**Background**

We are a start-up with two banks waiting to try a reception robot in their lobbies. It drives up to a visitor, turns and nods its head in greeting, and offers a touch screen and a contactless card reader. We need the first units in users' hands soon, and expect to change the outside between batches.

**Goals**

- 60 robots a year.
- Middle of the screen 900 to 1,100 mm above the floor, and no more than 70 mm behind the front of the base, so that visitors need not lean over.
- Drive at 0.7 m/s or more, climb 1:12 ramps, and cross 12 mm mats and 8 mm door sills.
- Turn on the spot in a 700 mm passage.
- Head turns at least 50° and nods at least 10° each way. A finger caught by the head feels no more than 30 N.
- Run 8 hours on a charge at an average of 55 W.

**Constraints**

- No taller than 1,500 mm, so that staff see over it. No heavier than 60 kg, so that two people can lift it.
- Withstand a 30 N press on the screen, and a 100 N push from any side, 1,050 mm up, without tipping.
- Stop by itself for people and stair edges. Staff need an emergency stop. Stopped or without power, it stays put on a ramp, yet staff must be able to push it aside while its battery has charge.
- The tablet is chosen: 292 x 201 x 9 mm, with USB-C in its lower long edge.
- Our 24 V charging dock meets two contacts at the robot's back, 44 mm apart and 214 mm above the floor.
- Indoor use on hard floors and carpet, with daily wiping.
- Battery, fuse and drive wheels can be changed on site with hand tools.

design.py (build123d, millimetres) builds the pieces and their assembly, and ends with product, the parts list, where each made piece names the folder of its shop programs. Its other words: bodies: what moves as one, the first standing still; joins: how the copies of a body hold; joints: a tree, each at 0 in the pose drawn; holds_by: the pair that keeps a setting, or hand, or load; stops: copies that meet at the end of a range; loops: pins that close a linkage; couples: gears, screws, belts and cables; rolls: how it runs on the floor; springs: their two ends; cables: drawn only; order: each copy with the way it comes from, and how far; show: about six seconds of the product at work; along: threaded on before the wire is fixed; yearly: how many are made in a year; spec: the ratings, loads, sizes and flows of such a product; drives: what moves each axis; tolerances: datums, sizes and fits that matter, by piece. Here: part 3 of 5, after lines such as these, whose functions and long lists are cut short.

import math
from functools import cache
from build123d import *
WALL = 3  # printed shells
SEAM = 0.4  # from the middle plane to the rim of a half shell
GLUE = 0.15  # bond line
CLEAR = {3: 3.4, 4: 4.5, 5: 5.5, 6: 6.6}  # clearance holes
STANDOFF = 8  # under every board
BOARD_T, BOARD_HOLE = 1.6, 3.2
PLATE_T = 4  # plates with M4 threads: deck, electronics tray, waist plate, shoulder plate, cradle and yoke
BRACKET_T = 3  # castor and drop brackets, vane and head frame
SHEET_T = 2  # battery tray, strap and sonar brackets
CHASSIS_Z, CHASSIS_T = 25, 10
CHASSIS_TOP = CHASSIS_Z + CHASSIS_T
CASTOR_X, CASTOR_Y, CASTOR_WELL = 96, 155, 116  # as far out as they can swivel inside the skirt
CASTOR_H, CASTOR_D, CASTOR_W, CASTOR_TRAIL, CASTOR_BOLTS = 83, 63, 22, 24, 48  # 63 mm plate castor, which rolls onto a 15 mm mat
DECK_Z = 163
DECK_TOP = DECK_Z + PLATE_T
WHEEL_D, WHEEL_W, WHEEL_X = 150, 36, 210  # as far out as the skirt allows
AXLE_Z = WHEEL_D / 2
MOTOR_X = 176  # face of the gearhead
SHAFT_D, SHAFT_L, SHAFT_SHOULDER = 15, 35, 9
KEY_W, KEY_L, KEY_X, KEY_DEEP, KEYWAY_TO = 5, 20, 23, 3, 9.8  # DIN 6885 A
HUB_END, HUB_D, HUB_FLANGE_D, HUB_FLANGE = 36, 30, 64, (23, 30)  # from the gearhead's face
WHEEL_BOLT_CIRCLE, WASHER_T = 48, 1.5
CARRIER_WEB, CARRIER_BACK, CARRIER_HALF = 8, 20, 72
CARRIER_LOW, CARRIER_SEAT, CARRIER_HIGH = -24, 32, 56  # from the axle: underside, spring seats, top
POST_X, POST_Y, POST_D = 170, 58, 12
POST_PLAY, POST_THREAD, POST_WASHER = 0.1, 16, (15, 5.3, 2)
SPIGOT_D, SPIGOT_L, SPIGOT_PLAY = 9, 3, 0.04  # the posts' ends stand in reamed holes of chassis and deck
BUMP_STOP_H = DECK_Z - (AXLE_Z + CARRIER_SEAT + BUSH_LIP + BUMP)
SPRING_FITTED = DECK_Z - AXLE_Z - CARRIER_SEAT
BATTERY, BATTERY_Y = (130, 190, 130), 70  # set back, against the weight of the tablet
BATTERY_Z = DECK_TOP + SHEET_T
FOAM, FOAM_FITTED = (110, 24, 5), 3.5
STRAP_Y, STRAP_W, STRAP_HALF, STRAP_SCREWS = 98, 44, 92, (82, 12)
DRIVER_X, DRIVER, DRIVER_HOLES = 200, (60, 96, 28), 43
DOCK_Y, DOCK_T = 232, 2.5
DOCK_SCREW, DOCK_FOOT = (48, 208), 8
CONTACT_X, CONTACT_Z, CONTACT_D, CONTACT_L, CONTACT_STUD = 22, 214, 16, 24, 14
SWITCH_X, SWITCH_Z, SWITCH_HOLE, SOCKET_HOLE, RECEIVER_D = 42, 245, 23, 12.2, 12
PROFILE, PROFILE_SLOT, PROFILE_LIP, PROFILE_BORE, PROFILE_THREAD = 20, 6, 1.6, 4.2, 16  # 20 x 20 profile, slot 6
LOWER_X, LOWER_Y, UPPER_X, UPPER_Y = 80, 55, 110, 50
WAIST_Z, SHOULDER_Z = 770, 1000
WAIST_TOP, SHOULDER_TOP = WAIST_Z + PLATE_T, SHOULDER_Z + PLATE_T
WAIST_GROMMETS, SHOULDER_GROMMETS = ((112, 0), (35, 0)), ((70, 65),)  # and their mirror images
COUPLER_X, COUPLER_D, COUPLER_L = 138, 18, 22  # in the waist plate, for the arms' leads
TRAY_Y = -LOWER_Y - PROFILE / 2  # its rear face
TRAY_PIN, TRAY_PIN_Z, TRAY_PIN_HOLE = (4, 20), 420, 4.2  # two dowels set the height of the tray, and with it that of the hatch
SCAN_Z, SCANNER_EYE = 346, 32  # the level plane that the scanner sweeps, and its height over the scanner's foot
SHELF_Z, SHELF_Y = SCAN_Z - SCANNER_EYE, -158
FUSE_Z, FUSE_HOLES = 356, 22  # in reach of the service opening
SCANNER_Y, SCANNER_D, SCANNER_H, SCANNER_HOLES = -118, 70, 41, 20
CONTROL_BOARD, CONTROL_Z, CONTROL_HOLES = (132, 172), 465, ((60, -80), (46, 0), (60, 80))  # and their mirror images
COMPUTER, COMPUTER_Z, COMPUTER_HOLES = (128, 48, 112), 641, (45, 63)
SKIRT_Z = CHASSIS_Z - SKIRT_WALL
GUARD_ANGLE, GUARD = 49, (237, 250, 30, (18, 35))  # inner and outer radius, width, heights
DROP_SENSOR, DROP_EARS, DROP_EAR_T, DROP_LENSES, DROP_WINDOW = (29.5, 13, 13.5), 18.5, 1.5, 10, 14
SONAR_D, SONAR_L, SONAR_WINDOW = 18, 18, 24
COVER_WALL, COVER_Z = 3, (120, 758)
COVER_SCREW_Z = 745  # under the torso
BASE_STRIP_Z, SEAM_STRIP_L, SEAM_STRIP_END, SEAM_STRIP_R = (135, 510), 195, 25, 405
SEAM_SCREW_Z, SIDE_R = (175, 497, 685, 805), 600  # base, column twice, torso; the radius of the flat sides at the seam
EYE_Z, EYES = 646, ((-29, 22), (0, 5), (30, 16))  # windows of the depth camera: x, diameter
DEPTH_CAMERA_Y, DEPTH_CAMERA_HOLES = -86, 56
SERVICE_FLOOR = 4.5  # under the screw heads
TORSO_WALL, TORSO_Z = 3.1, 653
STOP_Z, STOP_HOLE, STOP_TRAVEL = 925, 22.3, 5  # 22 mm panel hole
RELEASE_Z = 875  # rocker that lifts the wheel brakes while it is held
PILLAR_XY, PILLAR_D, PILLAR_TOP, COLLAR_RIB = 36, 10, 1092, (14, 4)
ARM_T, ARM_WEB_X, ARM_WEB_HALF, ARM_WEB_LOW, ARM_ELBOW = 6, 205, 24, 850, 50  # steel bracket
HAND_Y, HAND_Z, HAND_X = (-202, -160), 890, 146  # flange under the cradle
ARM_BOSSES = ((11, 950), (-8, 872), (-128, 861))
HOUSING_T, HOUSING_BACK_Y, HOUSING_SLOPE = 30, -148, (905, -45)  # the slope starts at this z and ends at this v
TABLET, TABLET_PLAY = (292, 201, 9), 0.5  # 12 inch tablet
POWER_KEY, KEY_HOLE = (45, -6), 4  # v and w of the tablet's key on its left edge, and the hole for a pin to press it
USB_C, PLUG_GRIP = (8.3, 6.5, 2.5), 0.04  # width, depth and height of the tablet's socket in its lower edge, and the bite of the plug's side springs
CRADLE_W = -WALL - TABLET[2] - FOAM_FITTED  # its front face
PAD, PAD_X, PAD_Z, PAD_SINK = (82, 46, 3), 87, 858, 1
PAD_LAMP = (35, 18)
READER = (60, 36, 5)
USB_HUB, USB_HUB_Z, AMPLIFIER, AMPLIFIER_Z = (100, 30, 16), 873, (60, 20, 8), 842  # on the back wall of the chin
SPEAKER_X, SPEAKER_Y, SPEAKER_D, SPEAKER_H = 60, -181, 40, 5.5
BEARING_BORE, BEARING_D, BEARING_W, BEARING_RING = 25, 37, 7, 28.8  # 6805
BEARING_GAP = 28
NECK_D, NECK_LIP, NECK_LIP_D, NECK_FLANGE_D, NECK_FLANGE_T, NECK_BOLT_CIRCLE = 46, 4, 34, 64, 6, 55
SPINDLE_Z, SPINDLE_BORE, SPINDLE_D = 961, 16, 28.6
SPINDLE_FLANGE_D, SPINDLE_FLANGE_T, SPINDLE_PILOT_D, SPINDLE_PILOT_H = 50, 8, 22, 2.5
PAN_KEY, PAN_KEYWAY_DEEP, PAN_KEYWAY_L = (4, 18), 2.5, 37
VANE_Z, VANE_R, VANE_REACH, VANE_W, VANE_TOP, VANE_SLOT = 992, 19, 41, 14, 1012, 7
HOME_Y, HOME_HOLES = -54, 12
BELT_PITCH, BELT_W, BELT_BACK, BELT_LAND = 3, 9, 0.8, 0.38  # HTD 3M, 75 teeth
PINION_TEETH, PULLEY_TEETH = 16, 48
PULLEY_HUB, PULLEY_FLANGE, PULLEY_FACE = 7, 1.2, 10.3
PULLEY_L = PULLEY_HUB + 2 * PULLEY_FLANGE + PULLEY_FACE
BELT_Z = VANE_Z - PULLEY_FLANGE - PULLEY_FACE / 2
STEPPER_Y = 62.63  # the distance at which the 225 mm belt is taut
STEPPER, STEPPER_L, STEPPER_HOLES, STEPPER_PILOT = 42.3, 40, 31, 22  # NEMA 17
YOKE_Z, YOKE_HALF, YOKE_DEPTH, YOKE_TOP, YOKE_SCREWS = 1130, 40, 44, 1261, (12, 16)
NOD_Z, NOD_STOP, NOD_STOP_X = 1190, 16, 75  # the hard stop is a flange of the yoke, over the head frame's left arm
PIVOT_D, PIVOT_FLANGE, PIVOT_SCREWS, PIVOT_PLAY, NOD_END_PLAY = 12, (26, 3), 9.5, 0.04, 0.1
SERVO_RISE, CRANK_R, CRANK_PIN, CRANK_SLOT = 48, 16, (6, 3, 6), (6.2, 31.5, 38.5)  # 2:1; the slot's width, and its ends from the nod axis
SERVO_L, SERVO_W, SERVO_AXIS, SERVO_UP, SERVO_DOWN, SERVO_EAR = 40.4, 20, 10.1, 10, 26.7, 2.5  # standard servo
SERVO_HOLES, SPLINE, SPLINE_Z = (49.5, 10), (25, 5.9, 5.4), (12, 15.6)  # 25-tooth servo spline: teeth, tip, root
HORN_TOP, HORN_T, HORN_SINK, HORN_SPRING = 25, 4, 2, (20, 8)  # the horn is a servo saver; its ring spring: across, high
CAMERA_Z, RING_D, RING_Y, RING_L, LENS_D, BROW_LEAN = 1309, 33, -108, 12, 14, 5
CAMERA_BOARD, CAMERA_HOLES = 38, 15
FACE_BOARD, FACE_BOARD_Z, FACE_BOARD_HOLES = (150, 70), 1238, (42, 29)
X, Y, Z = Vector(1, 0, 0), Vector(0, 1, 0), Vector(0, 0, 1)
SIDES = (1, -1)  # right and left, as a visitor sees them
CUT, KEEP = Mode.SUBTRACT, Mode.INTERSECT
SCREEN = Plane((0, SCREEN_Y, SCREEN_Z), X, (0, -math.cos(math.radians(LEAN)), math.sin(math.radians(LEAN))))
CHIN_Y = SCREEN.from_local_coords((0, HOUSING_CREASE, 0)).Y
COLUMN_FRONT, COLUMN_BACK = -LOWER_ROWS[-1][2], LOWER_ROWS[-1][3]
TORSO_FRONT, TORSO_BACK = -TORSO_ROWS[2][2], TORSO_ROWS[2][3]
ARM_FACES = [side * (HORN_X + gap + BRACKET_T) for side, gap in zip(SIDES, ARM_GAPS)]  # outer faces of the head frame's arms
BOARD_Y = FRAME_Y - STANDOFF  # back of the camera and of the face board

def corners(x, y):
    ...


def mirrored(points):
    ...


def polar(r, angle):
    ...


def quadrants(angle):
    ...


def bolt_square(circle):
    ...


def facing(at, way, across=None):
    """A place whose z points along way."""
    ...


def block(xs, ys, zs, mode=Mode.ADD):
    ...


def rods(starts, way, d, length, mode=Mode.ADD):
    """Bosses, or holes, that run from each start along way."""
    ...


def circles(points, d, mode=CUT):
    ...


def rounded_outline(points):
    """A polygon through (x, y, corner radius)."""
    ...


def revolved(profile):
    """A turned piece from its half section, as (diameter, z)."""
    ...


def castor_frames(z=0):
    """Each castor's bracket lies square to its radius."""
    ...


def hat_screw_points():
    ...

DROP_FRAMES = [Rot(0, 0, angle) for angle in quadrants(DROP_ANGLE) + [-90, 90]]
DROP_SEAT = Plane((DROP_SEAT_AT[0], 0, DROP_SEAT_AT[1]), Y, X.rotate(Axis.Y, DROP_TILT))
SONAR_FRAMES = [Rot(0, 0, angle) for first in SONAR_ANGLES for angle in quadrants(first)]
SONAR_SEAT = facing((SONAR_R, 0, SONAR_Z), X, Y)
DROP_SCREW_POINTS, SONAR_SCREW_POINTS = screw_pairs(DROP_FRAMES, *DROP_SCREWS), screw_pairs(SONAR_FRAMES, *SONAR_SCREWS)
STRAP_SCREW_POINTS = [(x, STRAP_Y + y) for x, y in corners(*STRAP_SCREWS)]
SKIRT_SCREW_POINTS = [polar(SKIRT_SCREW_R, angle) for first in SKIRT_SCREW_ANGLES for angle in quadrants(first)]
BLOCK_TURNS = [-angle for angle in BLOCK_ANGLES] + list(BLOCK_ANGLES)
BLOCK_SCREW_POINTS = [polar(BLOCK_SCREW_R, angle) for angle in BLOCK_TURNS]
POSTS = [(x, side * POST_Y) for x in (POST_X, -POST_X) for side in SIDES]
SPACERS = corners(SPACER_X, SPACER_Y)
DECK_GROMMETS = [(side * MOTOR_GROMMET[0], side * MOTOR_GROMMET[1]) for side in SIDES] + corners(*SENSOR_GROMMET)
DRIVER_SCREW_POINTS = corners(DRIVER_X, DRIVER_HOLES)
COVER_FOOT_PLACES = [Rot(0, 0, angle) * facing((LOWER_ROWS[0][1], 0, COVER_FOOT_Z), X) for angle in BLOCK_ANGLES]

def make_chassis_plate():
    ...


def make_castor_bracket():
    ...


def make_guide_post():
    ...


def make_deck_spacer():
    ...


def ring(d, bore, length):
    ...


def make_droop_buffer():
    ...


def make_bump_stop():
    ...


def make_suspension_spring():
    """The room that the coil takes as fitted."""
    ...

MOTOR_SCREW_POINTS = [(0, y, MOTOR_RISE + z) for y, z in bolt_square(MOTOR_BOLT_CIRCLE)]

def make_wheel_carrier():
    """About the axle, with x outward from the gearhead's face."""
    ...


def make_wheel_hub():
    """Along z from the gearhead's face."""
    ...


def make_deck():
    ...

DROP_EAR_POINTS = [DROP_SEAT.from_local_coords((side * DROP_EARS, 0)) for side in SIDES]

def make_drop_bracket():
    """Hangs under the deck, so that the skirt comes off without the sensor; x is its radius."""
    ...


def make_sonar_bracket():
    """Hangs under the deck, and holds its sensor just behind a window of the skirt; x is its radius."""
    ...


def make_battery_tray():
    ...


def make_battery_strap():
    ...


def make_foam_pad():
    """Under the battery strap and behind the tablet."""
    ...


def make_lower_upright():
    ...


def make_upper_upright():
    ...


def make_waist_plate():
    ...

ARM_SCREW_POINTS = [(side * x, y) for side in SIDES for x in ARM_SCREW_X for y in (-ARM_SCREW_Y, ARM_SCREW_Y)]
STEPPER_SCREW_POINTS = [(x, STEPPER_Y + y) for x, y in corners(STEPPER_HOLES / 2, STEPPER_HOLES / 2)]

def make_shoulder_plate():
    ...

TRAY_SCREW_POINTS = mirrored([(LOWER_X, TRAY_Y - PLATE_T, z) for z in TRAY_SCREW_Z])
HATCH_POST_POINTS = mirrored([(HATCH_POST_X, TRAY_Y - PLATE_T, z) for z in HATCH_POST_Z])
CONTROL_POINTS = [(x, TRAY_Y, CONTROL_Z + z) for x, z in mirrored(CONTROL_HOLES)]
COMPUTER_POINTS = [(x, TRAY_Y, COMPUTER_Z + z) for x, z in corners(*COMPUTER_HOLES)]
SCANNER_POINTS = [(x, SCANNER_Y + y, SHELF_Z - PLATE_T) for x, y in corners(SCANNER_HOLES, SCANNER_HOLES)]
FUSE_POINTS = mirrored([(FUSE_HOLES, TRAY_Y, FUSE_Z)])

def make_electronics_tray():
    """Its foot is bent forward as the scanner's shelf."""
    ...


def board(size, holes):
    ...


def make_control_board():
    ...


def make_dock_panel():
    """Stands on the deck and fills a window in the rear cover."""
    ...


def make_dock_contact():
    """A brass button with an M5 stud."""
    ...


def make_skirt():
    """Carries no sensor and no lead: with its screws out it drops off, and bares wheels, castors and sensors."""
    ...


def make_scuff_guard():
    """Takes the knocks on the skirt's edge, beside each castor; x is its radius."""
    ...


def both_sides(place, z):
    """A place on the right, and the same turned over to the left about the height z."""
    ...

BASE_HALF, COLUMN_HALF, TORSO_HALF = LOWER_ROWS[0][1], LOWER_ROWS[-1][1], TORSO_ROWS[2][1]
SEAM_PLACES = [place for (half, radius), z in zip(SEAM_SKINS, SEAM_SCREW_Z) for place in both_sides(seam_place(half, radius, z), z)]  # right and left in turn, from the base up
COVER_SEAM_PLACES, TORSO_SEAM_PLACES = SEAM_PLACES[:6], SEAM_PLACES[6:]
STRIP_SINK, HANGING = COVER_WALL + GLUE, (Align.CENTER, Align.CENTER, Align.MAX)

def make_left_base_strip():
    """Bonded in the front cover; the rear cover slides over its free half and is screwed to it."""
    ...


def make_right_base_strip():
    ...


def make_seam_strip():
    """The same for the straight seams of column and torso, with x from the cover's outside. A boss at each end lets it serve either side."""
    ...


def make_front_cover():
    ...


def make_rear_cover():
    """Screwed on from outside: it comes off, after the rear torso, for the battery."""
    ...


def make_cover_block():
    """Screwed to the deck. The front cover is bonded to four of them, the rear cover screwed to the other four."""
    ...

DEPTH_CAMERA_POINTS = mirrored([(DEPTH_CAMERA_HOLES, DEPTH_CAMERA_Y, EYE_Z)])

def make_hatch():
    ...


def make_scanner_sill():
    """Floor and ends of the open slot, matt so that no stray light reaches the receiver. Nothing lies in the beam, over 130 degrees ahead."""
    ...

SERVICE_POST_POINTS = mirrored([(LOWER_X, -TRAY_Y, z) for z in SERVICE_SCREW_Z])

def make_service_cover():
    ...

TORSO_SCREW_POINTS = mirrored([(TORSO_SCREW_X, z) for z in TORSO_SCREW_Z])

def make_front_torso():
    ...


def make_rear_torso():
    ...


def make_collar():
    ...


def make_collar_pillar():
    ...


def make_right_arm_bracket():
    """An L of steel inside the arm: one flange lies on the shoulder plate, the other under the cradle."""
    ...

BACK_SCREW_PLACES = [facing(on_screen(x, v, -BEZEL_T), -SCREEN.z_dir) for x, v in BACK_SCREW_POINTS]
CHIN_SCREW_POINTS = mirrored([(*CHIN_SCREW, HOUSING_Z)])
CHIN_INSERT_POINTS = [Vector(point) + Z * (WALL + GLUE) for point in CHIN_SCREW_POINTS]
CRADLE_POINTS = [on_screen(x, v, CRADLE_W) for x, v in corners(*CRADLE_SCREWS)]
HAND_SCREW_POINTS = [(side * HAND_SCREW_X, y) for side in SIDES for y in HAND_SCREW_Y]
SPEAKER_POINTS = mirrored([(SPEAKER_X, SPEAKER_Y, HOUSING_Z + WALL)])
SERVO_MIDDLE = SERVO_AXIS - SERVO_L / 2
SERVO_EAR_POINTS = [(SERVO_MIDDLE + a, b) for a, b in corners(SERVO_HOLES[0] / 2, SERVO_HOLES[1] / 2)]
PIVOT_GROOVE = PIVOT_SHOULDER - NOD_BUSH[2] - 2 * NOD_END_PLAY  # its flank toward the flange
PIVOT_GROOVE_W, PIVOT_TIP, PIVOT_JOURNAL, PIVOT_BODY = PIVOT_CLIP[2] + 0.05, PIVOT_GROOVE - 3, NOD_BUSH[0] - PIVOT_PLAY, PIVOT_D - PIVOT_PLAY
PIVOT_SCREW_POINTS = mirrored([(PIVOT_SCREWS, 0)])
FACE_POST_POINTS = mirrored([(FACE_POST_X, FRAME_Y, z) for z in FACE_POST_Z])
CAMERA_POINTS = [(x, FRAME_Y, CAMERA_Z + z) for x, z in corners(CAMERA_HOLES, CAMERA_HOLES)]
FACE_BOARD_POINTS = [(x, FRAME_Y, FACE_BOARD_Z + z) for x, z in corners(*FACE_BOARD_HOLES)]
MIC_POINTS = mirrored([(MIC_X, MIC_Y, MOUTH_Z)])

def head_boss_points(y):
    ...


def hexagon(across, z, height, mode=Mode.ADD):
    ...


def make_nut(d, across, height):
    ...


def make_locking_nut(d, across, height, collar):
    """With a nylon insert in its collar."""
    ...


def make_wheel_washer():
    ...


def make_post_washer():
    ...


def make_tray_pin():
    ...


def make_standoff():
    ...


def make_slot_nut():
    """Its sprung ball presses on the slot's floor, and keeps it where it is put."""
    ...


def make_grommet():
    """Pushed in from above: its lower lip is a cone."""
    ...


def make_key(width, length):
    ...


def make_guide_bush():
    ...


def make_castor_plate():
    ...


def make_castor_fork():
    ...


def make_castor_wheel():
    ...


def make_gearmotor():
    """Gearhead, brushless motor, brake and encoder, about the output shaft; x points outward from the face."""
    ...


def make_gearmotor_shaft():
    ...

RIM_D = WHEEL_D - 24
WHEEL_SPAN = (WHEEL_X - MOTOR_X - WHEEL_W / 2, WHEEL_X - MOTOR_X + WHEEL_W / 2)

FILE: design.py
def make_wheel_rim():
    (a, b), web, inner = WHEEL_SPAN, HUB_FLANGE[1], RIM_D - 10
    with BuildPart() as rim:
        add(revolved([(HUB_D, web), (inner, web), (inner, a), (RIM_D, a), (RIM_D, b), (inner, b), (inner, HUB_END), (HUB_D, HUB_END)]))
        rods(bolt_square(WHEEL_BOLT_CIRCLE), Z, CLEAR[5], b, CUT)
        rods([polar(44, angle) for angle in range(0, 360, 60)], Z, 20, b, CUT)
    return rim.part


def make_tyre():
    a, b = WHEEL_SPAN
    grooves = [point for z in (a + 10, a + 24) for point in ((WHEEL_D, z), (WHEEL_D - 4, z), (WHEEL_D - 4, z + 2), (WHEEL_D, z + 2))]
    return revolved([(RIM_D, a), (WHEEL_D - 8, a), (WHEEL_D, a + 4), *grooves, (WHEEL_D, b - 4), (WHEEL_D - 8, b), (RIM_D, b)])


def cased(size, corner):
    with BuildSketch() as plan:
        RectangleRounded(*size[:2], corner)
    extrude(plan.sketch, size[2])


BATTERY_SOCKET = (0, 65, BATTERY[2] + 10)


def make_battery():
    with BuildPart() as battery:
        cased(BATTERY, 6)
        _, y, z = BATTERY_SOCKET
        block((-16, 16), (y - 8, y + 8), (BATTERY[2], z))
        block((-13, 13), (y - 5, y + 5), (z - 4, z), CUT)
    return battery.part

def make_wheel_driver():
    """Its sockets face -x."""
    width, length, height = DRIVER
    with BuildPart() as driver:
        cased((width, length, 3), 3)
        cased((width, length - 20, height), 2)
        with Locations((0, 0, height)), GridLocations(0, 8, 1, 8):
            Box(width - 12, 3, 4, mode=CUT)
        with Locations(*[(-width / 2, y, 19) for y in (-28, 0, 28)]):
            Box(8, 14, 10, mode=CUT)
        rods([(0, side * DRIVER_HOLES, 0) for side in SIDES], Z, CLEAR[4], 3, CUT)
    return driver.part


def make_fuse_holder():
    with BuildPart() as holder:
        cased((2 * FUSE_HOLES + 12, 16, 3), 4)
        cased((32, 22, 24), 3)
        block((-10, 10), (-3, 3), (24, 31))  # the blade fuse
        rods(mirrored([(FUSE_HOLES, 0, 0)]), Z, CLEAR[4], 3, CUT)
    return holder.part


def make_rocker_switch(panel):
    with BuildPart() as switch:
        add(revolved([(0, -17), (SWITCH_HOLE - 0.2, -17), (SWITCH_HOLE - 0.2, 0), (26, 0), (25, 2.2), (19.6, 2.2), (19.6, -4), (0, -4)]))
        for side in SIDES:
            block((side * 11, side * 12), (-3, 3), (-6, -panel - 0.1))  # snap catches
            block((-3.2, 3.2), (side * 3.1, side * 3.9), (-25, -17))
    return switch.part


def make_rocker():
    with BuildPart() as rocker:
        rods([(0, 0, -4)], Z, 19.2, 11)
        split(bisect_by=Plane((0, 0, 4.5), z_dir=(0, 0.2, 1)), keep=Keep.BOTTOM)
    return rocker.part


def make_charger_socket():
    with BuildPart() as socket:
        add(revolved([(0, -14), (12, -14), (12, 0), (13.8, 0), (13.8, 2), (6.3, 2), (6.3, -8), (2.5, -8), (2.5, 0), (0, 0)]))
        for y in (-3, 3):
            block((-1.1, 1.1), (y - 0.2, y + 0.2), (-18.5, -14))
    return socket.part


def snap_in_sensor(hole, length, flange, panel):
    """A round sensor that is pushed into a hole up to its flange; two catches spring out behind the panel. Its socket is in its back."""
    d, catch = hole - 0.1, -panel - 0.1
    with BuildPart() as sensor:
        add(revolved([(0, -length), (d - 2, -length), (d, 1 - length), (d, 0), (flange, 0), (flange - 2, 2), (d - 4, 2), (d - 4, 1.5), (0, 1.5)]))
        with BuildSketch(Plane.XZ):
            Polygon((d / 2 - 1, catch), (d / 2 - 1, catch - 6), (d / 2 + 0.8, catch - 1), (d / 2 + 0.8, catch), align=None)
            mirror(about=Plane.YZ)
        extrude(amount=2, both=True)
        block((-3.5, 3.5), (-2.5, 2.5), (-length, 4 - length), CUT)
    return sensor.part


def make_dock_receiver():
    return snap_in_sensor(RECEIVER_D, 14, RECEIVER_D + 4, DOCK_T)


def make_ultrasonic_sensor():
    return snap_in_sensor(SONAR_D, SONAR_L, SONAR_D + 5, SHEET_T)


def make_arm_coupler():
    """A keyed socket at each end."""
    with BuildPart() as coupler:
        add(snap_in_sensor(COUPLER_D, COUPLER_L, COUPLER_D + 5, PLATE_T))
        block((-3.5, 3.5), (-2.5, 2.5), (-3, 2), CUT)
    return coupler.part


DROP_SOCKET = (0, -9, 5)


def make_drop_sensor():
    """Looks along z, and measures the distance to the floor."""
    (width, height, depth), (_, socket_y, socket_z) = DROP_SENSOR, DROP_SOCKET
    with BuildPart() as sensor:
        with BuildSketch():
            SlotCenterToCenter(2 * DROP_EARS, 7.5)
            circles(mirrored([(DROP_EARS, 0)]), 3.2)
        extrude(amount=DROP_EAR_T)
        block((-width / 2, width / 2), (-height / 2, height / 2), (0, depth))
        rods(mirrored([(DROP_LENSES, 0, depth)]), -Z, 7, 1, CUT)
        block((-5, 5), (socket_y - 3.5, 0), (socket_z - 3, socket_z + 3))
        block((-4, 4), (socket_y - 3.5, socket_y), (socket_z - 2, socket_z + 2), CUT)
    return sensor.part


def make_laser_scanner():
    with BuildPart() as scanner:
        add(revolved([(0, 0), (SCANNER_D, 0), (SCANNER_D, 22), (62, 22), (62, 24), (66, 24), (64, SCANNER_H - 2), (60, SCANNER_H), (0, SCANNER_H)]))
        rods(mirrored([(9, -28, SCANNER_EYE)]), -Y, 9, 8, CUT)
        rods(corners(SCANNER_HOLES, SCANNER_HOLES), Z, 3, 7, CUT)
        block((30, 39), (-6, 6), (4, 14))
    return scanner.part


COMPUTER_SOCKET_Y, COMPUTER_SOCKET_Z = 32, (-40, -20, 0, 20, 40)


def make_computer():
    """Fanless, with its fins toward +y and its sockets on both sides."""
    width, depth, height = COMPUTER
    with BuildPart() as computer:
        block((-width / 2, width / 2), (0, depth), (-height / 2, height / 2))
        block((-width / 2 + 8, width / 2 - 8), (0, 2), (-height / 2 - 13, height / 2 + 13))
        with Locations(*[(x, depth, 0) for x in range(-54, 55, 9)]):
            Box(5, 16, height, mode=CUT)
        with Locations(*mirrored([(width / 2, COMPUTER_SOCKET_Y, z) for z in COMPUTER_SOCKET_Z])):
            Box(8, 7, 14, mode=CUT)
        rods([(x, 0, z) for x, z in corners(*COMPUTER_HOLES)], Y, CLEAR[4], 2, CUT)
    return computer.part


def make_depth_camera():
    """From the ends of the hatch's bosses; the receiving lens stands in the right window."""
    x, d = EYES[2]
    with BuildPart() as camera:
        block((-48, 48), (-9, 5), (-13, 13))
        block((-DEPTH_CAMERA_HOLES - 5, DEPTH_CAMERA_HOLES + 5), (0, 3), (-6, 6))
        rods([(x, 0, 0)], -Y, d - 0.6, 16.5)
        rods(mirrored([(DEPTH_CAMERA_HOLES, 0, 0)]), Y, CLEAR[3], 3, CUT)
    return camera.part


def make_depth_projector():
    with BuildPart() as projector:
        block((-42, 6), (-11, -9), (-12, 12))
        for x, d in EYES[:2]:
            rods([(x, -9, 0)], -Y, d - 0.6, 7.5)
    return projector.part


def make_stop_button():
    with BuildPart() as button:
        add(revolved([(0, -18), (16, -18), (18, -16.5), (18, -16), (16.4, -16), (16.4, -13), (22, -13), (22, 0), (29.5, 0), (29.5, 10), (27.5, 11), (18.3, 11), (18.3, 10 - STOP_TRAVEL), (0, 10 - STOP_TRAVEL)]))
    return button.part


def make_stop_button_head():
    with BuildPart() as head:
        with BuildSketch(Plane.XZ):
            add(rounded_outline([(0, 10, 0), (9, 10, 0), (9, 20, 0), (20, 20, 1.5), (20, 39, 9.5), (0, 39, 0)]))
        revolve(axis=Axis.Z)
    return head.part


def make_stop_button_contacts():
    with BuildPart() as contacts:
        block((-14.75, 14.75), (-14.75, 14.75), (-19, -13))
        for side in SIDES:
            block((side * 0.15, side * 9.85), (-19, 19), (-47, -19))
        add(revolved([(0, -18.1), (18.2, -18.1), (18.2, -15.9), (16.6, -15.9), (16.6, -14), (18.2, -13), (0, -13)]), mode=CUT)  # latches on the button's stem
        rods([(x, y, -47) for x, y in corners(5, 14)], Z, 6.5, 1.5, CUT)
    return contacts.part


def make_tablet():
    (width, height, thick), (key_v, key_w), (port_w, port_deep, port_h) = TABLET, POWER_KEY, USB_C
    key_z = key_w + WALL + thick
    with BuildPart() as tablet:
        cased(TABLET, 5)
        chamfer(tablet.edges().group_by(Axis.Z)[0], 2)
        block((-width / 2 - 0.6, 0), (key_v - 6, key_v + 6), (key_z - 1.2, key_z + 1.2))
        block((-port_w / 2, port_w / 2), (-height / 2, port_deep - height / 2), ((thick - port_h) / 2, (thick + port_h) / 2), CUT)
    return tablet.part


def make_tablet_plug():
    """Angled, so that its lead leaves toward the back; from the tablet's edge, as the tablet lies."""
    width, deep, height = USB_C[0] + PLUG_GRIP, *USB_C[1:]
    with BuildPart() as plug:
        block((-6, 6), (-6.5, 0), (-16, 2.5))
        fillet(plug.edges().filter_by(Axis.X).group_by(Axis.Z)[-1].sort_by(Axis.Y)[0], 3)
        block((-width / 2, width / 2), (0, deep), (-height / 2, height / 2))
    return plug.part


HUB_PORTS = {"tablet": (-30, 0), "amplifier": (10, -7), "reader": (30, 0)}  # on its top; supply and network come in at its ends


def make_tablet_hub():
    width, _, thick = USB_HUB
    with BuildPart() as hub:
        cased(USB_HUB, 3)
        with Locations(*[(x, y, thick) for x, y in HUB_PORTS.values()]):
            Box(13, 6, 8, mode=CUT)
        with Locations(*mirrored([(width / 2, 0, thick / 2)])):
            Box(8, 12, 9, mode=CUT)
    return hub.part


def make_amplifier():
    width, _, thick = AMPLIFIER
    with BuildPart() as amplifier:
        cased(AMPLIFIER, 2)
        with Locations((HUB_PORTS["amplifier"][0], 0, thick), *mirrored([(width / 2, 0, thick / 2)])):
            Box(6, 8, 4, mode=CUT)
    return amplifier.part


def make_card_reader():
    with BuildPart() as reader:
        cased(READER, 3)
    return reader.part


def make_pad_lamp():
    return revolved([(0, 0), (4.7, 0), (4.7, PAD[2] - 0.5), (3, PAD[2] + 0.3), (0, PAD[2] + 0.3)])


def make_loudspeaker():
    return revolved([(0, 2), (12, 2.5), (34.8, 0.7), (34.8, 0), (SPEAKER_D, 0), (SPEAKER_D, 1.5), (32.6, 3.7), (17, 3.7), (17, SPEAKER_H), (0, SPEAKER_H)])


def make_bearing_inner_ring():
    return ring(BEARING_RING, BEARING_BORE, BEARING_W)


def make_bearing_outer_ring():
    inner, land = BEARING_RING + 0.2, BEARING_D - 3.6
    return revolved([(inner, 0.3), (land, 0.3), (land, 0), (BEARING_D, 0), (BEARING_D, BEARING_W), (land, BEARING_W), (land, BEARING_W - 0.3), (inner, BEARING_W - 0.3)])


def make_stepper():
    with BuildPart() as stepper:
        block((-STEPPER / 2, STEPPER / 2), (-STEPPER / 2, STEPPER / 2), (-STEPPER_L, 0))
        chamfer(stepper.edges().filter_by(Axis.Z), 4.5)
        rods([(0, 0, 0)], Z, STEPPER_PILOT, 2)
        rods([(0, 0, 2)], -Z, 5.1, 22, CUT)
        rods(corners(STEPPER_HOLES / 2, STEPPER_HOLES / 2), -Z, 3, 4.5, CUT)
        block((STEPPER / 2, STEPPER / 2 + 6), (-8, 8), (2 - STEPPER_L, 11 - STEPPER_L))  # socket
    return stepper.part


def make_stepper_shaft():
    with BuildPart() as shaft:
        rods([(0, 0, -19.9)], Z, 5, 43.9)
        chamfer(shaft.edges().sort_by(Axis.Z)[-1], 0.3)
        block((2, 3), (-3, 3), (4, 24), CUT)
    return shaft.part


def pitch_radius(teeth):
    return teeth * BELT_PITCH / math.tau


def pulley(teeth, hub_d, bore):
    tip = pitch_radius(teeth) - BELT_LAND
    with BuildPart() as wheel:
        with BuildSketch(Plane.XY.offset(PULLEY_HUB + PULLEY_FLANGE)):
            Circle(tip)
            with PolarLocations(tip, teeth):
                SlotOverall(2.56, 2, mode=CUT)
        extrude(amount=PULLEY_FACE)
        rods([(0, 0, PULLEY_HUB), (0, 0, PULLEY_L - PULLEY_FLANGE)], Z, round(2 * tip + 3.7), PULLEY_FLANGE)
        rods([(0, 0, 0)], Z, hub_d, PULLEY_HUB)
        Hole(bore / 2)
    return wheel.part


def make_pan_pinion():
    with BuildPart() as pinion:
        add(pulley(PINION_TEETH, 12, 5))
        rods([(0, 0, PULLEY_HUB / 2)], X, 3, 8, CUT)
    return pinion.part


def make_set_screw():
    with BuildPart() as screw:
        rods([(0, 0, 0)], -Z, 3, 4)
        hexagon(1.5, -2, 2, CUT)
    return screw.part


def make_pan_pulley():
    with BuildPart() as wheel:
        add(pulley(PULLEY_TEETH, 36, BEARING_BORE + 0.02))
        block((-PAN_KEY[0] / 2, PAN_KEY[0] / 2), (0, BEARING_BORE / 2 + 1.8), (0, PULLEY_L), CUT)
    return wheel.part


def make_pan_belt():
    """Round the pulley at the origin and the pinion behind it; its teeth are left off"""
    big, small = pitch_radius(PULLEY_TEETH), pitch_radius(PINION_TEETH)
    lean = math.degrees(math.asin((big - small) / STEPPER_Y))
    with BuildPart() as belt:
        for out, mode in ((BELT_BACK, Mode.ADD), (-BELT_LAND, CUT)):
            (ax, ay), (bx, by) = polar(big + out, lean), polar(small + out, lean)
            with BuildSketch():
                with BuildLine():
                    ThreePointArc((-ax, ay), (0, -big - out), (ax, ay))
                    Line((ax, ay), (bx, STEPPER_Y + by))
                    ThreePointArc((bx, STEPPER_Y + by), (0, STEPPER_Y + small + out), (-bx, STEPPER_Y + by))
                    Line((-bx, STEPPER_Y + by), (-ax, ay))
                make_face()
            extrude(amount=BELT_W / 2, both=True, mode=mode)
    return belt.part


def make_home_switch():
    """A light barrier that bridges the vane's slot."""
    with BuildPart() as switch:
        block((-7, 7), (HOME_Y - 5, -VANE_REACH + 7.5), (0, 14))
        block((-7, 7), (-VANE_REACH - 4, -VANE_REACH + 4), (0, 10), CUT)
        block((-HOME_HOLES - 4, HOME_HOLES + 4), (HOME_Y - 4, HOME_Y + 4), (0, 3))
        rods(mirrored([(HOME_HOLES, HOME_Y, 0)]), Z, CLEAR[3], 3, CUT)
    return switch.part


def make_servo():
    with BuildPart() as case:
        block((SERVO_AXIS - SERVO_L, SERVO_AXIS), (-SERVO_W / 2, SERVO_W / 2), (-SERVO_DOWN, SERVO_UP))
        fillet(case.edges().filter_by(Axis.Z), 1)
        with BuildSketch():
            with Locations((SERVO_MIDDLE, 0)):
                RectangleRounded(SERVO_HOLES[0] + 5, SERVO_W, 1.6)
            circles(SERVO_EAR_POINTS, 4.4)
        extrude(amount=SERVO_EAR)
        rods([(0, 0, SERVO_UP), (-8, 0, SERVO_UP)], Z, 13, 1.6)
        rods([(0, 0, SERVO_UP + 1.6)], -Z, 6, 10, CUT)
    return case.part


def spline(mode):
    teeth, *sizes = SPLINE
    with BuildSketch(Plane.XY.offset(SPLINE_Z[0])) as star:
        Polygon(*[polar(sizes[k % 2] / 2, 180 * k / teeth) for k in range(2 * teeth)], align=None)
    extrude(star.sketch, SPLINE_Z[1] - SPLINE_Z[0], mode=mode)


def make_servo_shaft():
    with BuildPart() as shaft:
        rods([(0, 0, 1.7)], Z, SPLINE[1], SPLINE_Z[0] - 1.9)
        rods([(0, 0, 1.7)], Z, SPLINE[2], SPLINE_Z[0] - 1.7)
        spline(Mode.ADD)
        rods([(0, 0, SPLINE_Z[1])], -Z, 3, 8, CUT)
    return shaft.part


def make_servo_horn():
    """A servo saver. Its arm, the crank, is driven through a slit ring spring that opens at 0.5 N m either way; drawn as one piece"""
    (across, high), under = HORN_SPRING, HORN_TOP - HORN_T
    with BuildPart() as horn:
        add(revolved([(0, SPLINE_Z[0]), (11, SPLINE_Z[0]), (11, under - high), (across, under - high), (across, under), (14, under), (14, HORN_TOP), (0, HORN_TOP)]))
        block((across / 2 - 2, across), (-1.5, 1.5), (under - high, under), CUT)
        with BuildSketch(Plane.XY.offset(HORN_TOP)):
            with Locations((-CRANK_R / 2, 0)):
                SlotCenterToCenter(CRANK_R, 9)
            circles([(-CRANK_R, 0)], 3)
        extrude(amount=-HORN_T)
        spline(CUT)
        rods([(0, 0, 0)], Z, CLEAR[3], HORN_TOP, CUT)
        rods([(0, 0, HORN_TOP)], -Z, 6.4, HORN_SINK, CUT)
    return horn.part


def make_camera():
    reach = BOARD_Y - RING_Y - 3
    with BuildPart() as camera:
        add(board((CAMERA_BOARD, CAMERA_BOARD), corners(CAMERA_HOLES, CAMERA_HOLES)))
        block((-8, 8), (-8, 8), (0, 14))
        add(revolved([(0, 14), (12, 14), (12, reach - 14), (LENS_D, reach - 14), (LENS_D, reach), (9, reach), (9, reach - 1), (5, reach - 0.3), (0, reach)]))
        block((-5, 5), (-2.5, 2.5), (-5, 0))  # socket
    return camera.part


def make_microphone():
    return revolved([(0, 0), (6, 0), (6, 5), (0, 5)])


# ---------------------------------------------------------------- where each copy stands

def standing(points, z):
    return [Pos(x, y, z) for x, y in points]


def pointing(points, way, out=0, across=None):
    """Places at the points, moved out along way, with z along way."""
    return [facing(Vector(point) + way * out, way, across) for point in points]


def upward(points, z):
    return pointing([(x, y, z) for x, y in points], Z)


def downward(points, z):
    return pointing([(x, y, z) for x, y in points], -Z)


def on_each(frames, places):
    return [frame * place for frame in frames for place in places]


def both_arms(x):
    return [facing((side * x, y, z), X * -side) for side in SIDES for y, z in ARM_BOSSES]


HERE = [Location()]
HALF_TURNS = [Location(), Rot(0, 0, 180)]  # right, left
DRIVES = on_each(HALF_TURNS, [Pos(MOTOR_X, 0, AXLE_Z)])
AXLES = on_each(DRIVES, [facing((0, 0, 0), X, Z)])
CASTORS = [Location((x, y, CASTOR_H), (0, 0, -90)) for x, y in corners(CASTOR_X, CASTOR_Y)]
CASTOR_BOLT_POINTS = corners(CASTOR_BOLTS / 2, CASTOR_BOLTS / 2)
POST_ENDS = downward(POSTS, CHASSIS_Z) + upward(POSTS, DECK_TOP)
BUSH_POINTS = [(POST_X - MOTOR_X, side * POST_Y) for side in SIDES]
LOWER_POINTS, UPPER_POINTS, PILLARS = corners(LOWER_X, LOWER_Y), corners(UPPER_X, UPPER_Y), corners(PILLAR_XY, PILLAR_XY)
DOCK_FACE = DOCK_Y + DOCK_T
CONTACT_POINTS = mirrored([(CONTACT_X, DOCK_Y, CONTACT_Z)])
DEPTH_CAMERA = [Pos(0, DEPTH_CAMERA_Y, EYE_Z)]
STOP = [facing((0, TORSO_BACK, STOP_Z), Y, X)]
CARD_PAD = facing((PAD_X, CHIN_Y + PAD_SINK - GLUE, PAD_Z), -Y, X)
PAN_MOTOR = facing((0, STEPPER_Y, SHOULDER_TOP), -Z, X)
PINION = facing((0, STEPPER_Y, VANE_Z + PULLEY_HUB), -Z, X)
SERVO_PLACE = facing((YOKE_HALF, 0, NOD_Z + SERVO_RISE), X, Z)
CRANK_PLACE = SERVO_PLACE * Pos(-CRANK_R, 0, HORN_TOP)
PIVOTS = [facing((x, 0, NOD_Z), X * side, Y) for side, x in zip(SIDES, ARM_FACES)]
RELEASE = [facing((0, TORSO_BACK, RELEASE_Z), Y, X)]
CHIN_BACK_Y = HOUSING_BACK_Y - WALL - GLUE
TABLET_PORT = SCREEN.location * Pos(0, -TABLET[1] / 2, -WALL - TABLET[2] / 2)
STRIP_OFFSET = SEAM_STRIP_L / 2 - SEAM_STRIP_END
TORSO_SINK = TORSO_WALL + GLUE / 2  # the formed edge flares by the rest of the bond line
SEAM_STRIPS = [place for x, z in ((COLUMN_HALF, SEAM_SCREW_Z[2] - STRIP_OFFSET), (TORSO_HALF - TORSO_SINK + STRIP_SINK, SEAM_SCREW_Z[3] + STRIP_OFFSET)) for place in both_sides(Pos(x, 0, z), z)]
NECK_BEARINGS = [Pos(0, 0, SHOULDER_TOP + z) for z in (BEARING_W + BEARING_GAP, 0)]
TRAY_NUT_POINTS = [(x, TRAY_Y, z) for x, _, z in TRAY_SCREW_POINTS]
BOARD_OUT = STANDOFF + BOARD_T
SOCKET_NUT, STOP_NUT = (12, 14, 2.5), (22, 27, 6)  # thread, across flats, height

PLACES = {
    "Chassis plate": [Pos(0, 0, CHASSIS_Z)],
    "Castor bracket": castor_frames(CHASSIS_TOP),
    "Castor plate": castor_frames(CASTOR_H),
    "Castor fork": CASTORS,
    "Castor wheel": CASTORS,
    "Castor nut": on_each(castor_frames(CASTOR_H), downward(CASTOR_BOLT_POINTS, -2)),
    "Guide post": standing(POSTS, CHASSIS_TOP - SPIGOT_L),
    "Post washer": POST_ENDS,
    "Deck spacer": standing(SPACERS, CHASSIS_TOP),
    "Droop buffer": standing(POSTS, CHASSIS_TOP),
    "Bump stop": standing(POSTS, DECK_Z - BUMP_STOP_H),
    "Suspension spring": standing(POSTS, DECK_Z - SPRING_FITTED),
    "Wheel carrier": DRIVES,
    "Guide bush": on_each(DRIVES, upward(BUSH_POINTS, CARRIER_SEAT) + downward(BUSH_POINTS, CARRIER_LOW)),
    "Gearmotor": DRIVES,
    "Gearmotor shaft": DRIVES,
    "Wheel key": on_each(DRIVES, [Pos(KEY_X, 0, SHAFT_D / 2 - KEY_DEEP)]),
    "Wheel hub": AXLES,
    "Wheel washer": on_each(AXLES, [Pos(0, 0, HUB_END)]),
    "Wheel rim": AXLES,
    "Tyre": AXLES,
    "Deck": [Pos(0, 0, DECK_Z)],
    "Lower upright": standing(LOWER_POINTS, DECK_TOP),
    "Slot nut": pointing(TRAY_NUT_POINTS, -Y, -PROFILE_LIP, Z) + pointing(SERVICE_POST_POINTS, Y, -PROFILE_LIP, Z),
    "Tray pin": pointing(mirrored([(LOWER_X, TRAY_Y - PLATE_T - 2, TRAY_PIN_Z)]), -Y, -TRAY_PIN[1]),
    "Drop bracket": DROP_FRAMES,
    "Drop sensor": on_each(DROP_FRAMES, [DROP_SEAT.location]),
    "Sonar bracket": SONAR_FRAMES,
    "Ultrasonic sensor": on_each(SONAR_FRAMES, [SONAR_SEAT]),
    "Battery tray": [Pos(0, 0, DECK_TOP)],
    "Battery": [Pos(0, BATTERY_Y, BATTERY_Z)],
    "Battery strap": [Pos(0, STRAP_Y, BATTERY_Z)],
    "Foam pad": [Pos(0, STRAP_Y, BATTERY_Z + BATTERY[2] + FOAM_FITTED - FOAM[2]), SCREEN.location * Pos(0, 65, CRADLE_W), SCREEN.location * Location((0, -25, CRADLE_W), (0, 0, 90))],
    "Wheel driver": on_each(HALF_TURNS, [Pos(DRIVER_X, 0, DECK_TOP)]),
    "Fuse holder": [facing((0, TRAY_Y, FUSE_Z), Y, X)],
    "Dock panel": HERE,
    "Dock contact": pointing(CONTACT_POINTS, Y, DOCK_T),
    "Contact nut": pointing(CONTACT_POINTS, -Y),
    "Main switch": [facing((-SWITCH_X, DOCK_FACE, SWITCH_Z), Y, X)],
    "Main switch rocker": [facing((-SWITCH_X, DOCK_FACE, SWITCH_Z), Y, X)],
    "Charger socket": [facing((SWITCH_X, DOCK_FACE, SWITCH_Z), Y, X)],
    "Charger socket nut": [facing((SWITCH_X, DOCK_Y, SWITCH_Z), -Y, X)],
    "Dock receiver": [facing((0, DOCK_FACE, SWITCH_Z), Y)],
    "Electronics tray": HERE,
    "Standoff": pointing(CONTROL_POINTS, Y) + pointing(CAMERA_POINTS + FACE_BOARD_POINTS, -Y),
    "Control board": [facing((0, TRAY_Y + STANDOFF, CONTROL_Z), Y, -X)],
    "Computer": [Pos(0, TRAY_Y, COMPUTER_Z)],
    "Laser scanner": [Pos(0, SCANNER_Y, SHELF_Z)],
    "Waist plate": HERE,
    "Arm coupler": standing(mirrored([(COUPLER_X, 0)]), WAIST_TOP),
    "Upper upright": standing(UPPER_POINTS, WAIST_TOP),
    "Shoulder plate": HERE,
    "Grommet": standing(DECK_GROMMETS, DECK_TOP) + standing(mirrored(WAIST_GROMMETS), WAIST_TOP) + standing(mirrored(SHOULDER_GROMMETS), SHOULDER_TOP),
    "Front cover": HERE,
    "Rear cover": HERE,
    "Right base strip": HERE,
    "Left base strip": HERE,
    "Seam strip": SEAM_STRIPS,
    "Cover block": [Location((0, 0, DECK_TOP), (0, 0, angle)) for angle in BLOCK_TURNS],
    "Hatch": HERE,
    "Scanner sill": HERE,
    "Depth camera": DEPTH_CAMERA,
    "Depth projector": DEPTH_CAMERA,
    "Service cover": HERE,
    "Skirt": HERE,
    "Scuff guard": [Rot(0, 0, angle) for angle in quadrants(GUARD_ANGLE)],
    "Front torso": HERE,
    "Rear torso": HERE,
    "Stop button": STOP,
    "Stop button head": STOP,
    "Stop button nut": [facing((0, TORSO_BACK - TORSO_WALL, STOP_Z), -Y, X)],
    "Stop button contacts": STOP,
    "Release switch": RELEASE,
    "Release switch rocker": RELEASE,
    "Collar pillar": standing(PILLARS, SHOULDER_TOP),
    "Collar": HERE,
    "Right arm bracket": HERE,
    "Right arm": HERE,
    "Right arm lid": HERE,
    "Left arm bracket": HERE,
    "Left arm": HERE,
    "Left arm lid": HERE,
    "Tablet bezel": HERE,
    "Tablet": [SCREEN.offset(-WALL - TABLET[2]).location],
    "Tablet plug": [TABLET_PORT],
    "Tablet hub": [facing((0, CHIN_BACK_Y, USB_HUB_Z), -Y, X)],
    "Amplifier": [facing((0, CHIN_BACK_Y, AMPLIFIER_Z), -Y, X)],
    "Tablet cradle": HERE,
    "Tablet back": HERE,
    "Card pad": [CARD_PAD],
    "Pad lamp": [CARD_PAD * Pos(*PAD_LAMP)],
    "Card reader": [facing((PAD_X, CHIN_Y + WALL + GLUE, PAD_Z), Y, X)],
    "Loudspeaker": pointing(SPEAKER_POINTS, Z),
    "Neck housing": [Pos(0, 0, SHOULDER_TOP)],
    "Bearing outer ring": NECK_BEARINGS,
    "Bearing inner ring": NECK_BEARINGS,
    "Outer spacer": [Pos(0, 0, SHOULDER_TOP + BEARING_W)],
    "Inner spacer": [Pos(0, 0, SHOULDER_TOP + BEARING_W)],
    "Neck spindle": [Pos(0, 0, SPINDLE_Z)],
    "Vane spacer": [Pos(0, 0, VANE_Z + BRACKET_T)],
    "Home vane": [Pos(0, 0, VANE_Z)],
    "Pan key": [facing((0, BEARING_BORE / 2 - PAN_KEYWAY_DEEP, VANE_Z - PULLEY_L / 2), Y, Z)],
    "Pan pulley": [Pos(0, 0, VANE_Z - PULLEY_L)],
    "Spindle nut": [facing((0, 0, VANE_Z - PULLEY_L), -Z)],
    "Stepper": [PAN_MOTOR],
    "Stepper shaft": [PAN_MOTOR],
    "Pan pinion": [PINION],
    "Set screw": [PINION * facing((6, 0, PULLEY_HUB / 2), X)],
    "Pan belt": [Pos(0, 0, BELT_Z)],
    "Home switch": [Pos(0, 0, SHOULDER_TOP)],
    "Yoke": [Pos(0, 0, YOKE_Z)],
    "Cable grip": [Pos(0, 0, YOKE_Z + SPINDLE_PILOT_H)],
    "Nod bush": [facing((side * YOKE_HALF, 0, NOD_Z), X * side) for side in SIDES],
    "Nod pivot": PIVOTS,
    "Pivot clip": [facing((ARM_FACES[0] + PIVOT_GROOVE - PIVOT_GROOVE_W, 0, NOD_Z), X, -Z)],
    "Servo": [SERVO_PLACE],
    "Servo shaft": [SERVO_PLACE],
    "Servo horn": [SERVO_PLACE],
    "Crank pin": [CRANK_PLACE],
    "Head frame": HERE,
    "Camera": [facing((0, BOARD_Y, CAMERA_Z), -Y, X)],
    "Face board": [facing((0, BOARD_Y, FACE_BOARD_Z), -Y, X)],
    "Face shell": HERE,
    "Visor": HERE,
    "Camera ring": [facing((0, RING_Y + RING_L, CAMERA_Z), -Y)],
    "Microphone": pointing(MIC_POINTS, Y),
    "Rear head shell": HERE,
    "Ear cap": HALF_TURNS,
    "Block insert": downward(BLOCK_SCREW_POINTS, DECK_TOP),
    "Cover insert": on_each(COVER_FOOT_PLACES, [Pos(0, 0, -COVER_WALL - GLUE)]),
    "Seam insert": on_each(COVER_SEAM_PLACES, [Pos(0, 0, -STRIP_SINK)]) + on_each(TORSO_SEAM_PLACES, [Pos(0, 0, -TORSO_SINK)]),
    "Hatch insert": pointing(HATCH_POST_POINTS, Y),
    "Arm insert": both_arms(ARM_WEB_X + ARM_T),
    "Depth camera insert": pointing(DEPTH_CAMERA_POINTS, Y),
    "Bezel insert": pointing(CRADLE_POINTS, -SCREEN.z_dir) + BACK_SCREW_PLACES + pointing(CHIN_INSERT_POINTS, -Z),
    "Face insert": pointing(FACE_POST_POINTS + head_boss_points(-SEAM), Y),
}

CAP, BUTTON = "ISO4762", "ISO7380"
SCREWS = {  # standard, thread, length, and the faces that the heads bear on; those that go into tapped metal get medium thread locker
    "Castor screw": (CAP, 6, 14, on_each(castor_frames(CASTOR_H), upward(CASTOR_BOLT_POINTS, BRACKET_T))),
    "Bracket screw": (CAP, 5, 10, upward(hat_screw_points(), CHASSIS_TOP + BRACKET_T)),
    "Chassis screw": (CAP, 6, 20, downward(SPACERS, CHASSIS_Z)),
    "Deck screw": (CAP, 6, 16, upward(SPACERS, DECK_TOP)),

    "Post screw": (CAP, 5, 16, on_each(POST_ENDS, [Pos(0, 0, POST_WASHER[2])])),
    "Motor screw": (CAP, 5, 16, on_each(DRIVES, pointing(MOTOR_SCREW_POINTS, X, CARRIER_WEB))),
    "Shaft screw": (CAP, 5, 12, on_each(AXLES, [Pos(0, 0, HUB_END + WASHER_T)])),
    "Wheel screw": (CAP, 5, 12, on_each(AXLES, upward(bolt_square(WHEEL_BOLT_CIRCLE), HUB_END))),
    "Upright screw": (CAP, 5, 16, downward(LOWER_POINTS, DECK_Z) + upward(LOWER_POINTS, WAIST_TOP) + downward(UPPER_POINTS, WAIST_Z) + upward(UPPER_POINTS, SHOULDER_TOP)),
    "Strap screw": (CAP, 4, 8, upward(STRAP_SCREW_POINTS, BATTERY_Z + SHEET_T)),
    "Driver screw": (CAP, 4, 8, upward(DRIVER_SCREW_POINTS, DECK_TOP + 3)),
    "Fuse screw": (BUTTON, 4, 8, pointing(FUSE_POINTS, Y, 3)),
    "Dock screw": (CAP, 4, 12, upward(mirrored([DOCK_SCREW]), DECK_TOP + DOCK_FOOT)),
    "Board screw": (BUTTON, 3, 6, pointing(CONTROL_POINTS, Y, BOARD_OUT) + pointing(CAMERA_POINTS + FACE_BOARD_POINTS, -Y, BOARD_OUT)),
    "Computer screw": (BUTTON, 4, 6, pointing(COMPUTER_POINTS, Y, 2)),
    "Scanner screw": (BUTTON, 3, 8, pointing(SCANNER_POINTS, -Z)),
    "Tray screw": (BUTTON, 4, 8, pointing(TRAY_SCREW_POINTS, -Y)),
    "Depth camera screw": (BUTTON, 3, 8, pointing(DEPTH_CAMERA_POINTS, Y, 3)),
    "Hatch screw": (BUTTON, 4, 10, pointing(HATCH_POST_POINTS, Y, PLATE_T)),
    "Cover screw": (BUTTON, 4, 8, [facing((0, COLUMN_FRONT, COVER_SCREW_Z), -Y), facing((0, COLUMN_BACK, COVER_SCREW_Z), Y), *COVER_FOOT_PLACES]),
    "Block screw": (CAP, 4, 10, downward(BLOCK_SCREW_POINTS, DECK_Z)),
    "Skirt screw": (BUTTON, 4, 10, downward(SKIRT_SCREW_POINTS, SKIRT_Z)),
    "Drop bracket screw": (CAP, 4, 8, downward(DROP_SCREW_POINTS, DECK_Z - BRACKET_T)),
    "Drop sensor screw": (BUTTON, 3, 6, on_each(DROP_FRAMES, pointing(DROP_EAR_POINTS, DROP_SEAT.z_dir, DROP_EAR_T))),
    "Sonar bracket screw": (CAP, 4, 6, downward(SONAR_SCREW_POINTS, DECK_Z - SHEET_T)),
    "Seam screw": (BUTTON, 4, 8, SEAM_PLACES),
    "Service screw": (BUTTON, 4, 10, pointing(SERVICE_POST_POINTS, Y, SERVICE_FLOOR)),
    "Torso screw": (BUTTON, 4, 8, [facing((x, y, z), way) for y, way in ((TORSO_FRONT, -Y), (TORSO_BACK, Y)) for x, z in TORSO_SCREW_POINTS]),
    "Pillar screw": (CAP, 4, 10, downward(PILLARS, SHOULDER_Z) + upward(PILLARS, PILLAR_TOP + COLLAR_RIB[1])),
    "Lid screw": (BUTTON, 4, 14, both_arms(ARM_WEB_X - WALL)),
    "Shoulder screw": (CAP, 4, 10, upward(ARM_SCREW_POINTS, SHOULDER_TOP + ARM_T)),
    "Hand screw": (BUTTON, 4, 10, downward(HAND_SCREW_POINTS, HAND_Z - ARM_T)),
    "Cradle screw": (BUTTON, 3, 8, pointing(CRADLE_POINTS, -SCREEN.z_dir, PLATE_T)),
    "Back screw": (BUTTON, 3, 8, on_each(BACK_SCREW_PLACES, [Pos(0, 0, WALL)]) + pointing(CHIN_SCREW_POINTS, -Z)),
    "Neck screw": (CAP, 4, 10, upward(bolt_square(NECK_BOLT_CIRCLE), SHOULDER_TOP + NECK_FLANGE_T)),
    "Stepper screw": (CAP, 3, 8, downward(STEPPER_SCREW_POINTS, SHOULDER_Z)),
    "Home screw": (BUTTON, 3, 6, upward(mirrored([(HOME_HOLES, HOME_Y)]), SHOULDER_TOP + 3)),
    "Yoke screw": (CAP, 4, 10, upward(corners(*YOKE_SCREWS), YOKE_Z + PLATE_T)),
    "Servo screw": (BUTTON, 4, 8, on_each([SERVO_PLACE], upward(SERVO_EAR_POINTS, SERVO_EAR))),
    "Horn screw": (BUTTON, 3, 12, [SERVO_PLACE * Pos(0, 0, HORN_TOP - HORN_SINK)]),
    "Crank screw": (BUTTON, 3, 10, [CRANK_PLACE * Pos(0, 0, CRANK_PIN[2])]),
    "Pivot screw": (BUTTON, 3, 6, on_each(PIVOTS, upward(PIVOT_SCREW_POINTS, PIVOT_FLANGE[1]))),
    "Frame screw": (BUTTON, 3, 8, pointing(FACE_POST_POINTS, Y, BRACKET_T)),
    "Head screw": (BUTTON, 3, 8, pointing(head_boss_points(WALL - SEAM), Y)),
}
PLACES.update({name: screw[3] for name, screw in SCREWS.items()})

if __name__ == "__main__":
    assembly = Compound(children=[
        PLACES["Chassis plate"][0] * make_chassis_plate(),  # Chassis plate-1
        *[place * piece for piece in [make_castor_bracket()] for place in PLACES["Castor bracket"]],  # Castor bracket
        *[place * piece for piece in [make_castor_plate()] for place in PLACES["Castor plate"]],  # Castor plate
        *[place * piece for piece in [make_castor_fork()] for place in PLACES["Castor fork"]],  # Castor fork
        *[place * piece for piece in [make_castor_wheel()] for place in PLACES["Castor wheel"]],  # Castor wheel
        *[place * piece for piece in [make_locking_nut(6, 10, 5.2, 1.8)] for place in PLACES["Castor nut"]],  # Castor nut
        *[place * piece for piece in [make_guide_post()] for place in PLACES["Guide post"]],  # Guide post
        *[place * piece for piece in [make_post_washer()] for place in PLACES["Post washer"]],  # Post washer
        *[place * piece for piece in [make_deck_spacer()] for place in PLACES["Deck spacer"]],  # Deck spacer
        *[place * piece for piece in [make_droop_buffer()] for place in PLACES["Droop buffer"]],  # Droop buffer
        *[place * piece for piece in [make_bump_stop()] for place in PLACES["Bump stop"]],  # Bump stop
        *[place * piece for piece in [make_suspension_spring()] for place in PLACES["Suspension spring"]],  # Suspension spring
        *[place * piece for piece in [make_wheel_carrier()] for place in PLACES["Wheel carrier"]],  # Wheel carrier
        *[place * piece for piece in [make_guide_bush()] for place in PLACES["Guide bush"]],  # Guide bush
        *[place * piece for piece in [make_gearmotor()] for place in PLACES["Gearmotor"]],  # Gearmotor
        *[place * piece for piece in [make_gearmotor_shaft()] for place in PLACES["Gearmotor shaft"]],  # Gearmotor shaft
        *[place * piece for piece in [make_key(KEY_W, KEY_L)] for place in PLACES["Wheel key"]],  # Wheel key
        *[place * piece for piece in [make_wheel_hub()] for place in PLACES["Wheel hub"]],  # Wheel hub
        *[place * piece for piece in [make_wheel_washer()] for place in PLACES["Wheel washer"]],  # Wheel washer
        *[place * piece for piece in [make_wheel_rim()] for place in PLACES["Wheel rim"]],  # Wheel rim
        *[place * piece for piece in [make_tyre()] for place in PLACES["Tyre"]],  # Tyre
        PLACES["Deck"][0] * make_deck(),  # Deck-1
        *[place * piece for piece in [make_lower_upright()] for place in PLACES["Lower upright"]],  # Lower upright
        *[place * piece for piece in [make_slot_nut()] for place in PLACES["Slot nut"]],  # Slot nut
        *[place * piece for piece in [make_tray_pin()] for place in PLACES["Tray pin"]],  # Tray pin
        *[place * piece for piece in [make_drop_bracket()] for place in PLACES["Drop bracket"]],  # Drop bracket
        *[place * piece for piece in [make_drop_sensor()] for place in PLACES["Drop sensor"]],  # Drop sensor
        *[place * piece for piece in [make_sonar_bracket()] for place in PLACES["Sonar bracket"]],  # Sonar bracket
        *[place * piece for piece in [make_ultrasonic_sensor()] for place in PLACES["Ultrasonic sensor"]],  # Ultrasonic sensor
        PLACES["Battery tray"][0] * make_battery_tray(),  # Battery tray-1
        PLACES["Battery"][0] * make_battery(),  # Battery-1
        PLACES["Battery strap"][0] * make_battery_strap(),  # Battery strap-1
        *[place * piece for piece in [make_foam_pad()] for place in PLACES["Foam pad"]],  # Foam pad
        *[place * piece for piece in [make_wheel_driver()] for place in PLACES["Wheel driver"]],  # Wheel driver
        PLACES["Fuse holder"][0] * make_fuse_holder(),  # Fuse holder-1
        PLACES["Dock panel"][0] * make_dock_panel(),  # Dock panel-1
        *[place * piece for piece in [make_dock_contact()] for place in PLACES["Dock contact"]],  # Dock contact
        *[place * piece for piece in [make_locking_nut(5, 8, 4.7, 1.5)] for place in PLACES["Contact nut"]],  # Contact nut
        PLACES["Main switch"][0] * make_rocker_switch(DOCK_T),  # Main switch-1
        PLACES["Main switch rocker"][0] * make_rocker(),  # Main switch rocker-1
        PLACES["Charger socket"][0] * make_charger_socket(),  # Charger socket-1
        PLACES["Charger socket nut"][0] * make_nut(*SOCKET_NUT),  # Charger socket nut-1
        PLACES["Dock receiver"][0] * make_dock_receiver(),  # Dock receiver-1
        PLACES["Electronics tray"][0] * make_electronics_tray(),  # Electronics tray-1
        *[place * piece for piece in [make_standoff()] for place in PLACES["Standoff"]],  # Standoff
        PLACES["Control board"][0] * make_control_board(),  # Control board-1
        PLACES["Computer"][0] * make_computer(),  # Computer-1
        PLACES["Laser scanner"][0] * make_laser_scanner(),  # Laser scanner-1
        PLACES["Waist plate"][0] * make_waist_plate(),  # Waist plate-1
        *[place * piece for piece in [make_arm_coupler()] for place in PLACES["Arm coupler"]],  # Arm coupler
        *[place * piece for piece in [make_upper_upright()] for place in PLACES["Upper upright"]],  # Upper upright
        PLACES["Shoulder plate"][0] * make_shoulder_plate(),  # Shoulder plate-1
        *[place * piece for piece in [make_grommet()] for place in PLACES["Grommet"]],  # Grommet
        PLACES["Front cover"][0] * make_front_cover(),  # Front cover-1
        PLACES["Rear cover"][0] * make_rear_cover(),  # Rear cover-1
        PLACES["Right base strip"][0] * make_right_base_strip(),  # Right base strip-1
        PLACES["Left base strip"][0] * make_left_base_strip(),  # Left base strip-1
        *[place * piece for piece in [make_seam_strip()] for place in PLACES["Seam strip"]],  # Seam strip
        *[place * piece for piece in [make_cover_block()] for place in PLACES["Cover block"]],  # Cover block
        PLACES["Hatch"][0] * make_hatch(),  # Hatch-1
        PLACES["Scanner sill"][0] * make_scanner_sill(),  # Scanner sill-1
        PLACES["Depth camera"][0] * make_depth_camera(),  # Depth camera-1
        PLACES["Depth projector"][0] * make_depth_projector(),  # Depth projector-1
        PLACES["Service cover"][0] * make_service_cover(),  # Service cover-1
        PLACES["Skirt"][0] * make_skirt(),  # Skirt-1
        *[place * piece for piece in [make_scuff_guard()] for place in PLACES["Scuff guard"]],  # Scuff guard
        PLACES["Front torso"][0] * make_front_torso(),  # Front torso-1
        PLACES["Rear torso"][0] * make_rear_torso(),  # Rear torso-1
        PLACES["Stop button"][0] * make_stop_button(),  # Stop button-1
        PLACES["Stop button head"][0] * make_stop_button_head(),  # Stop button head-1
        PLACES["Stop button nut"][0] * make_nut(*STOP_NUT),  # Stop button nut-1
        PLACES["Stop button contacts"][0] * make_stop_button_contacts(),  # Stop button contacts-1
        PLACES["Release switch"][0] * make_rocker_switch(TORSO_WALL),  # Release switch-1
        PLACES["Release switch rocker"][0] * make_rocker(),  # Release switch rocker-1
        *[place * piece for piece in [make_collar_pillar()] for place in PLACES["Collar pillar"]],  # Collar pillar
        PLACES["Collar"][0] * make_collar(),  # Collar-1
        PLACES["Right arm bracket"][0] * make_right_arm_bracket(),  # Right arm bracket-1
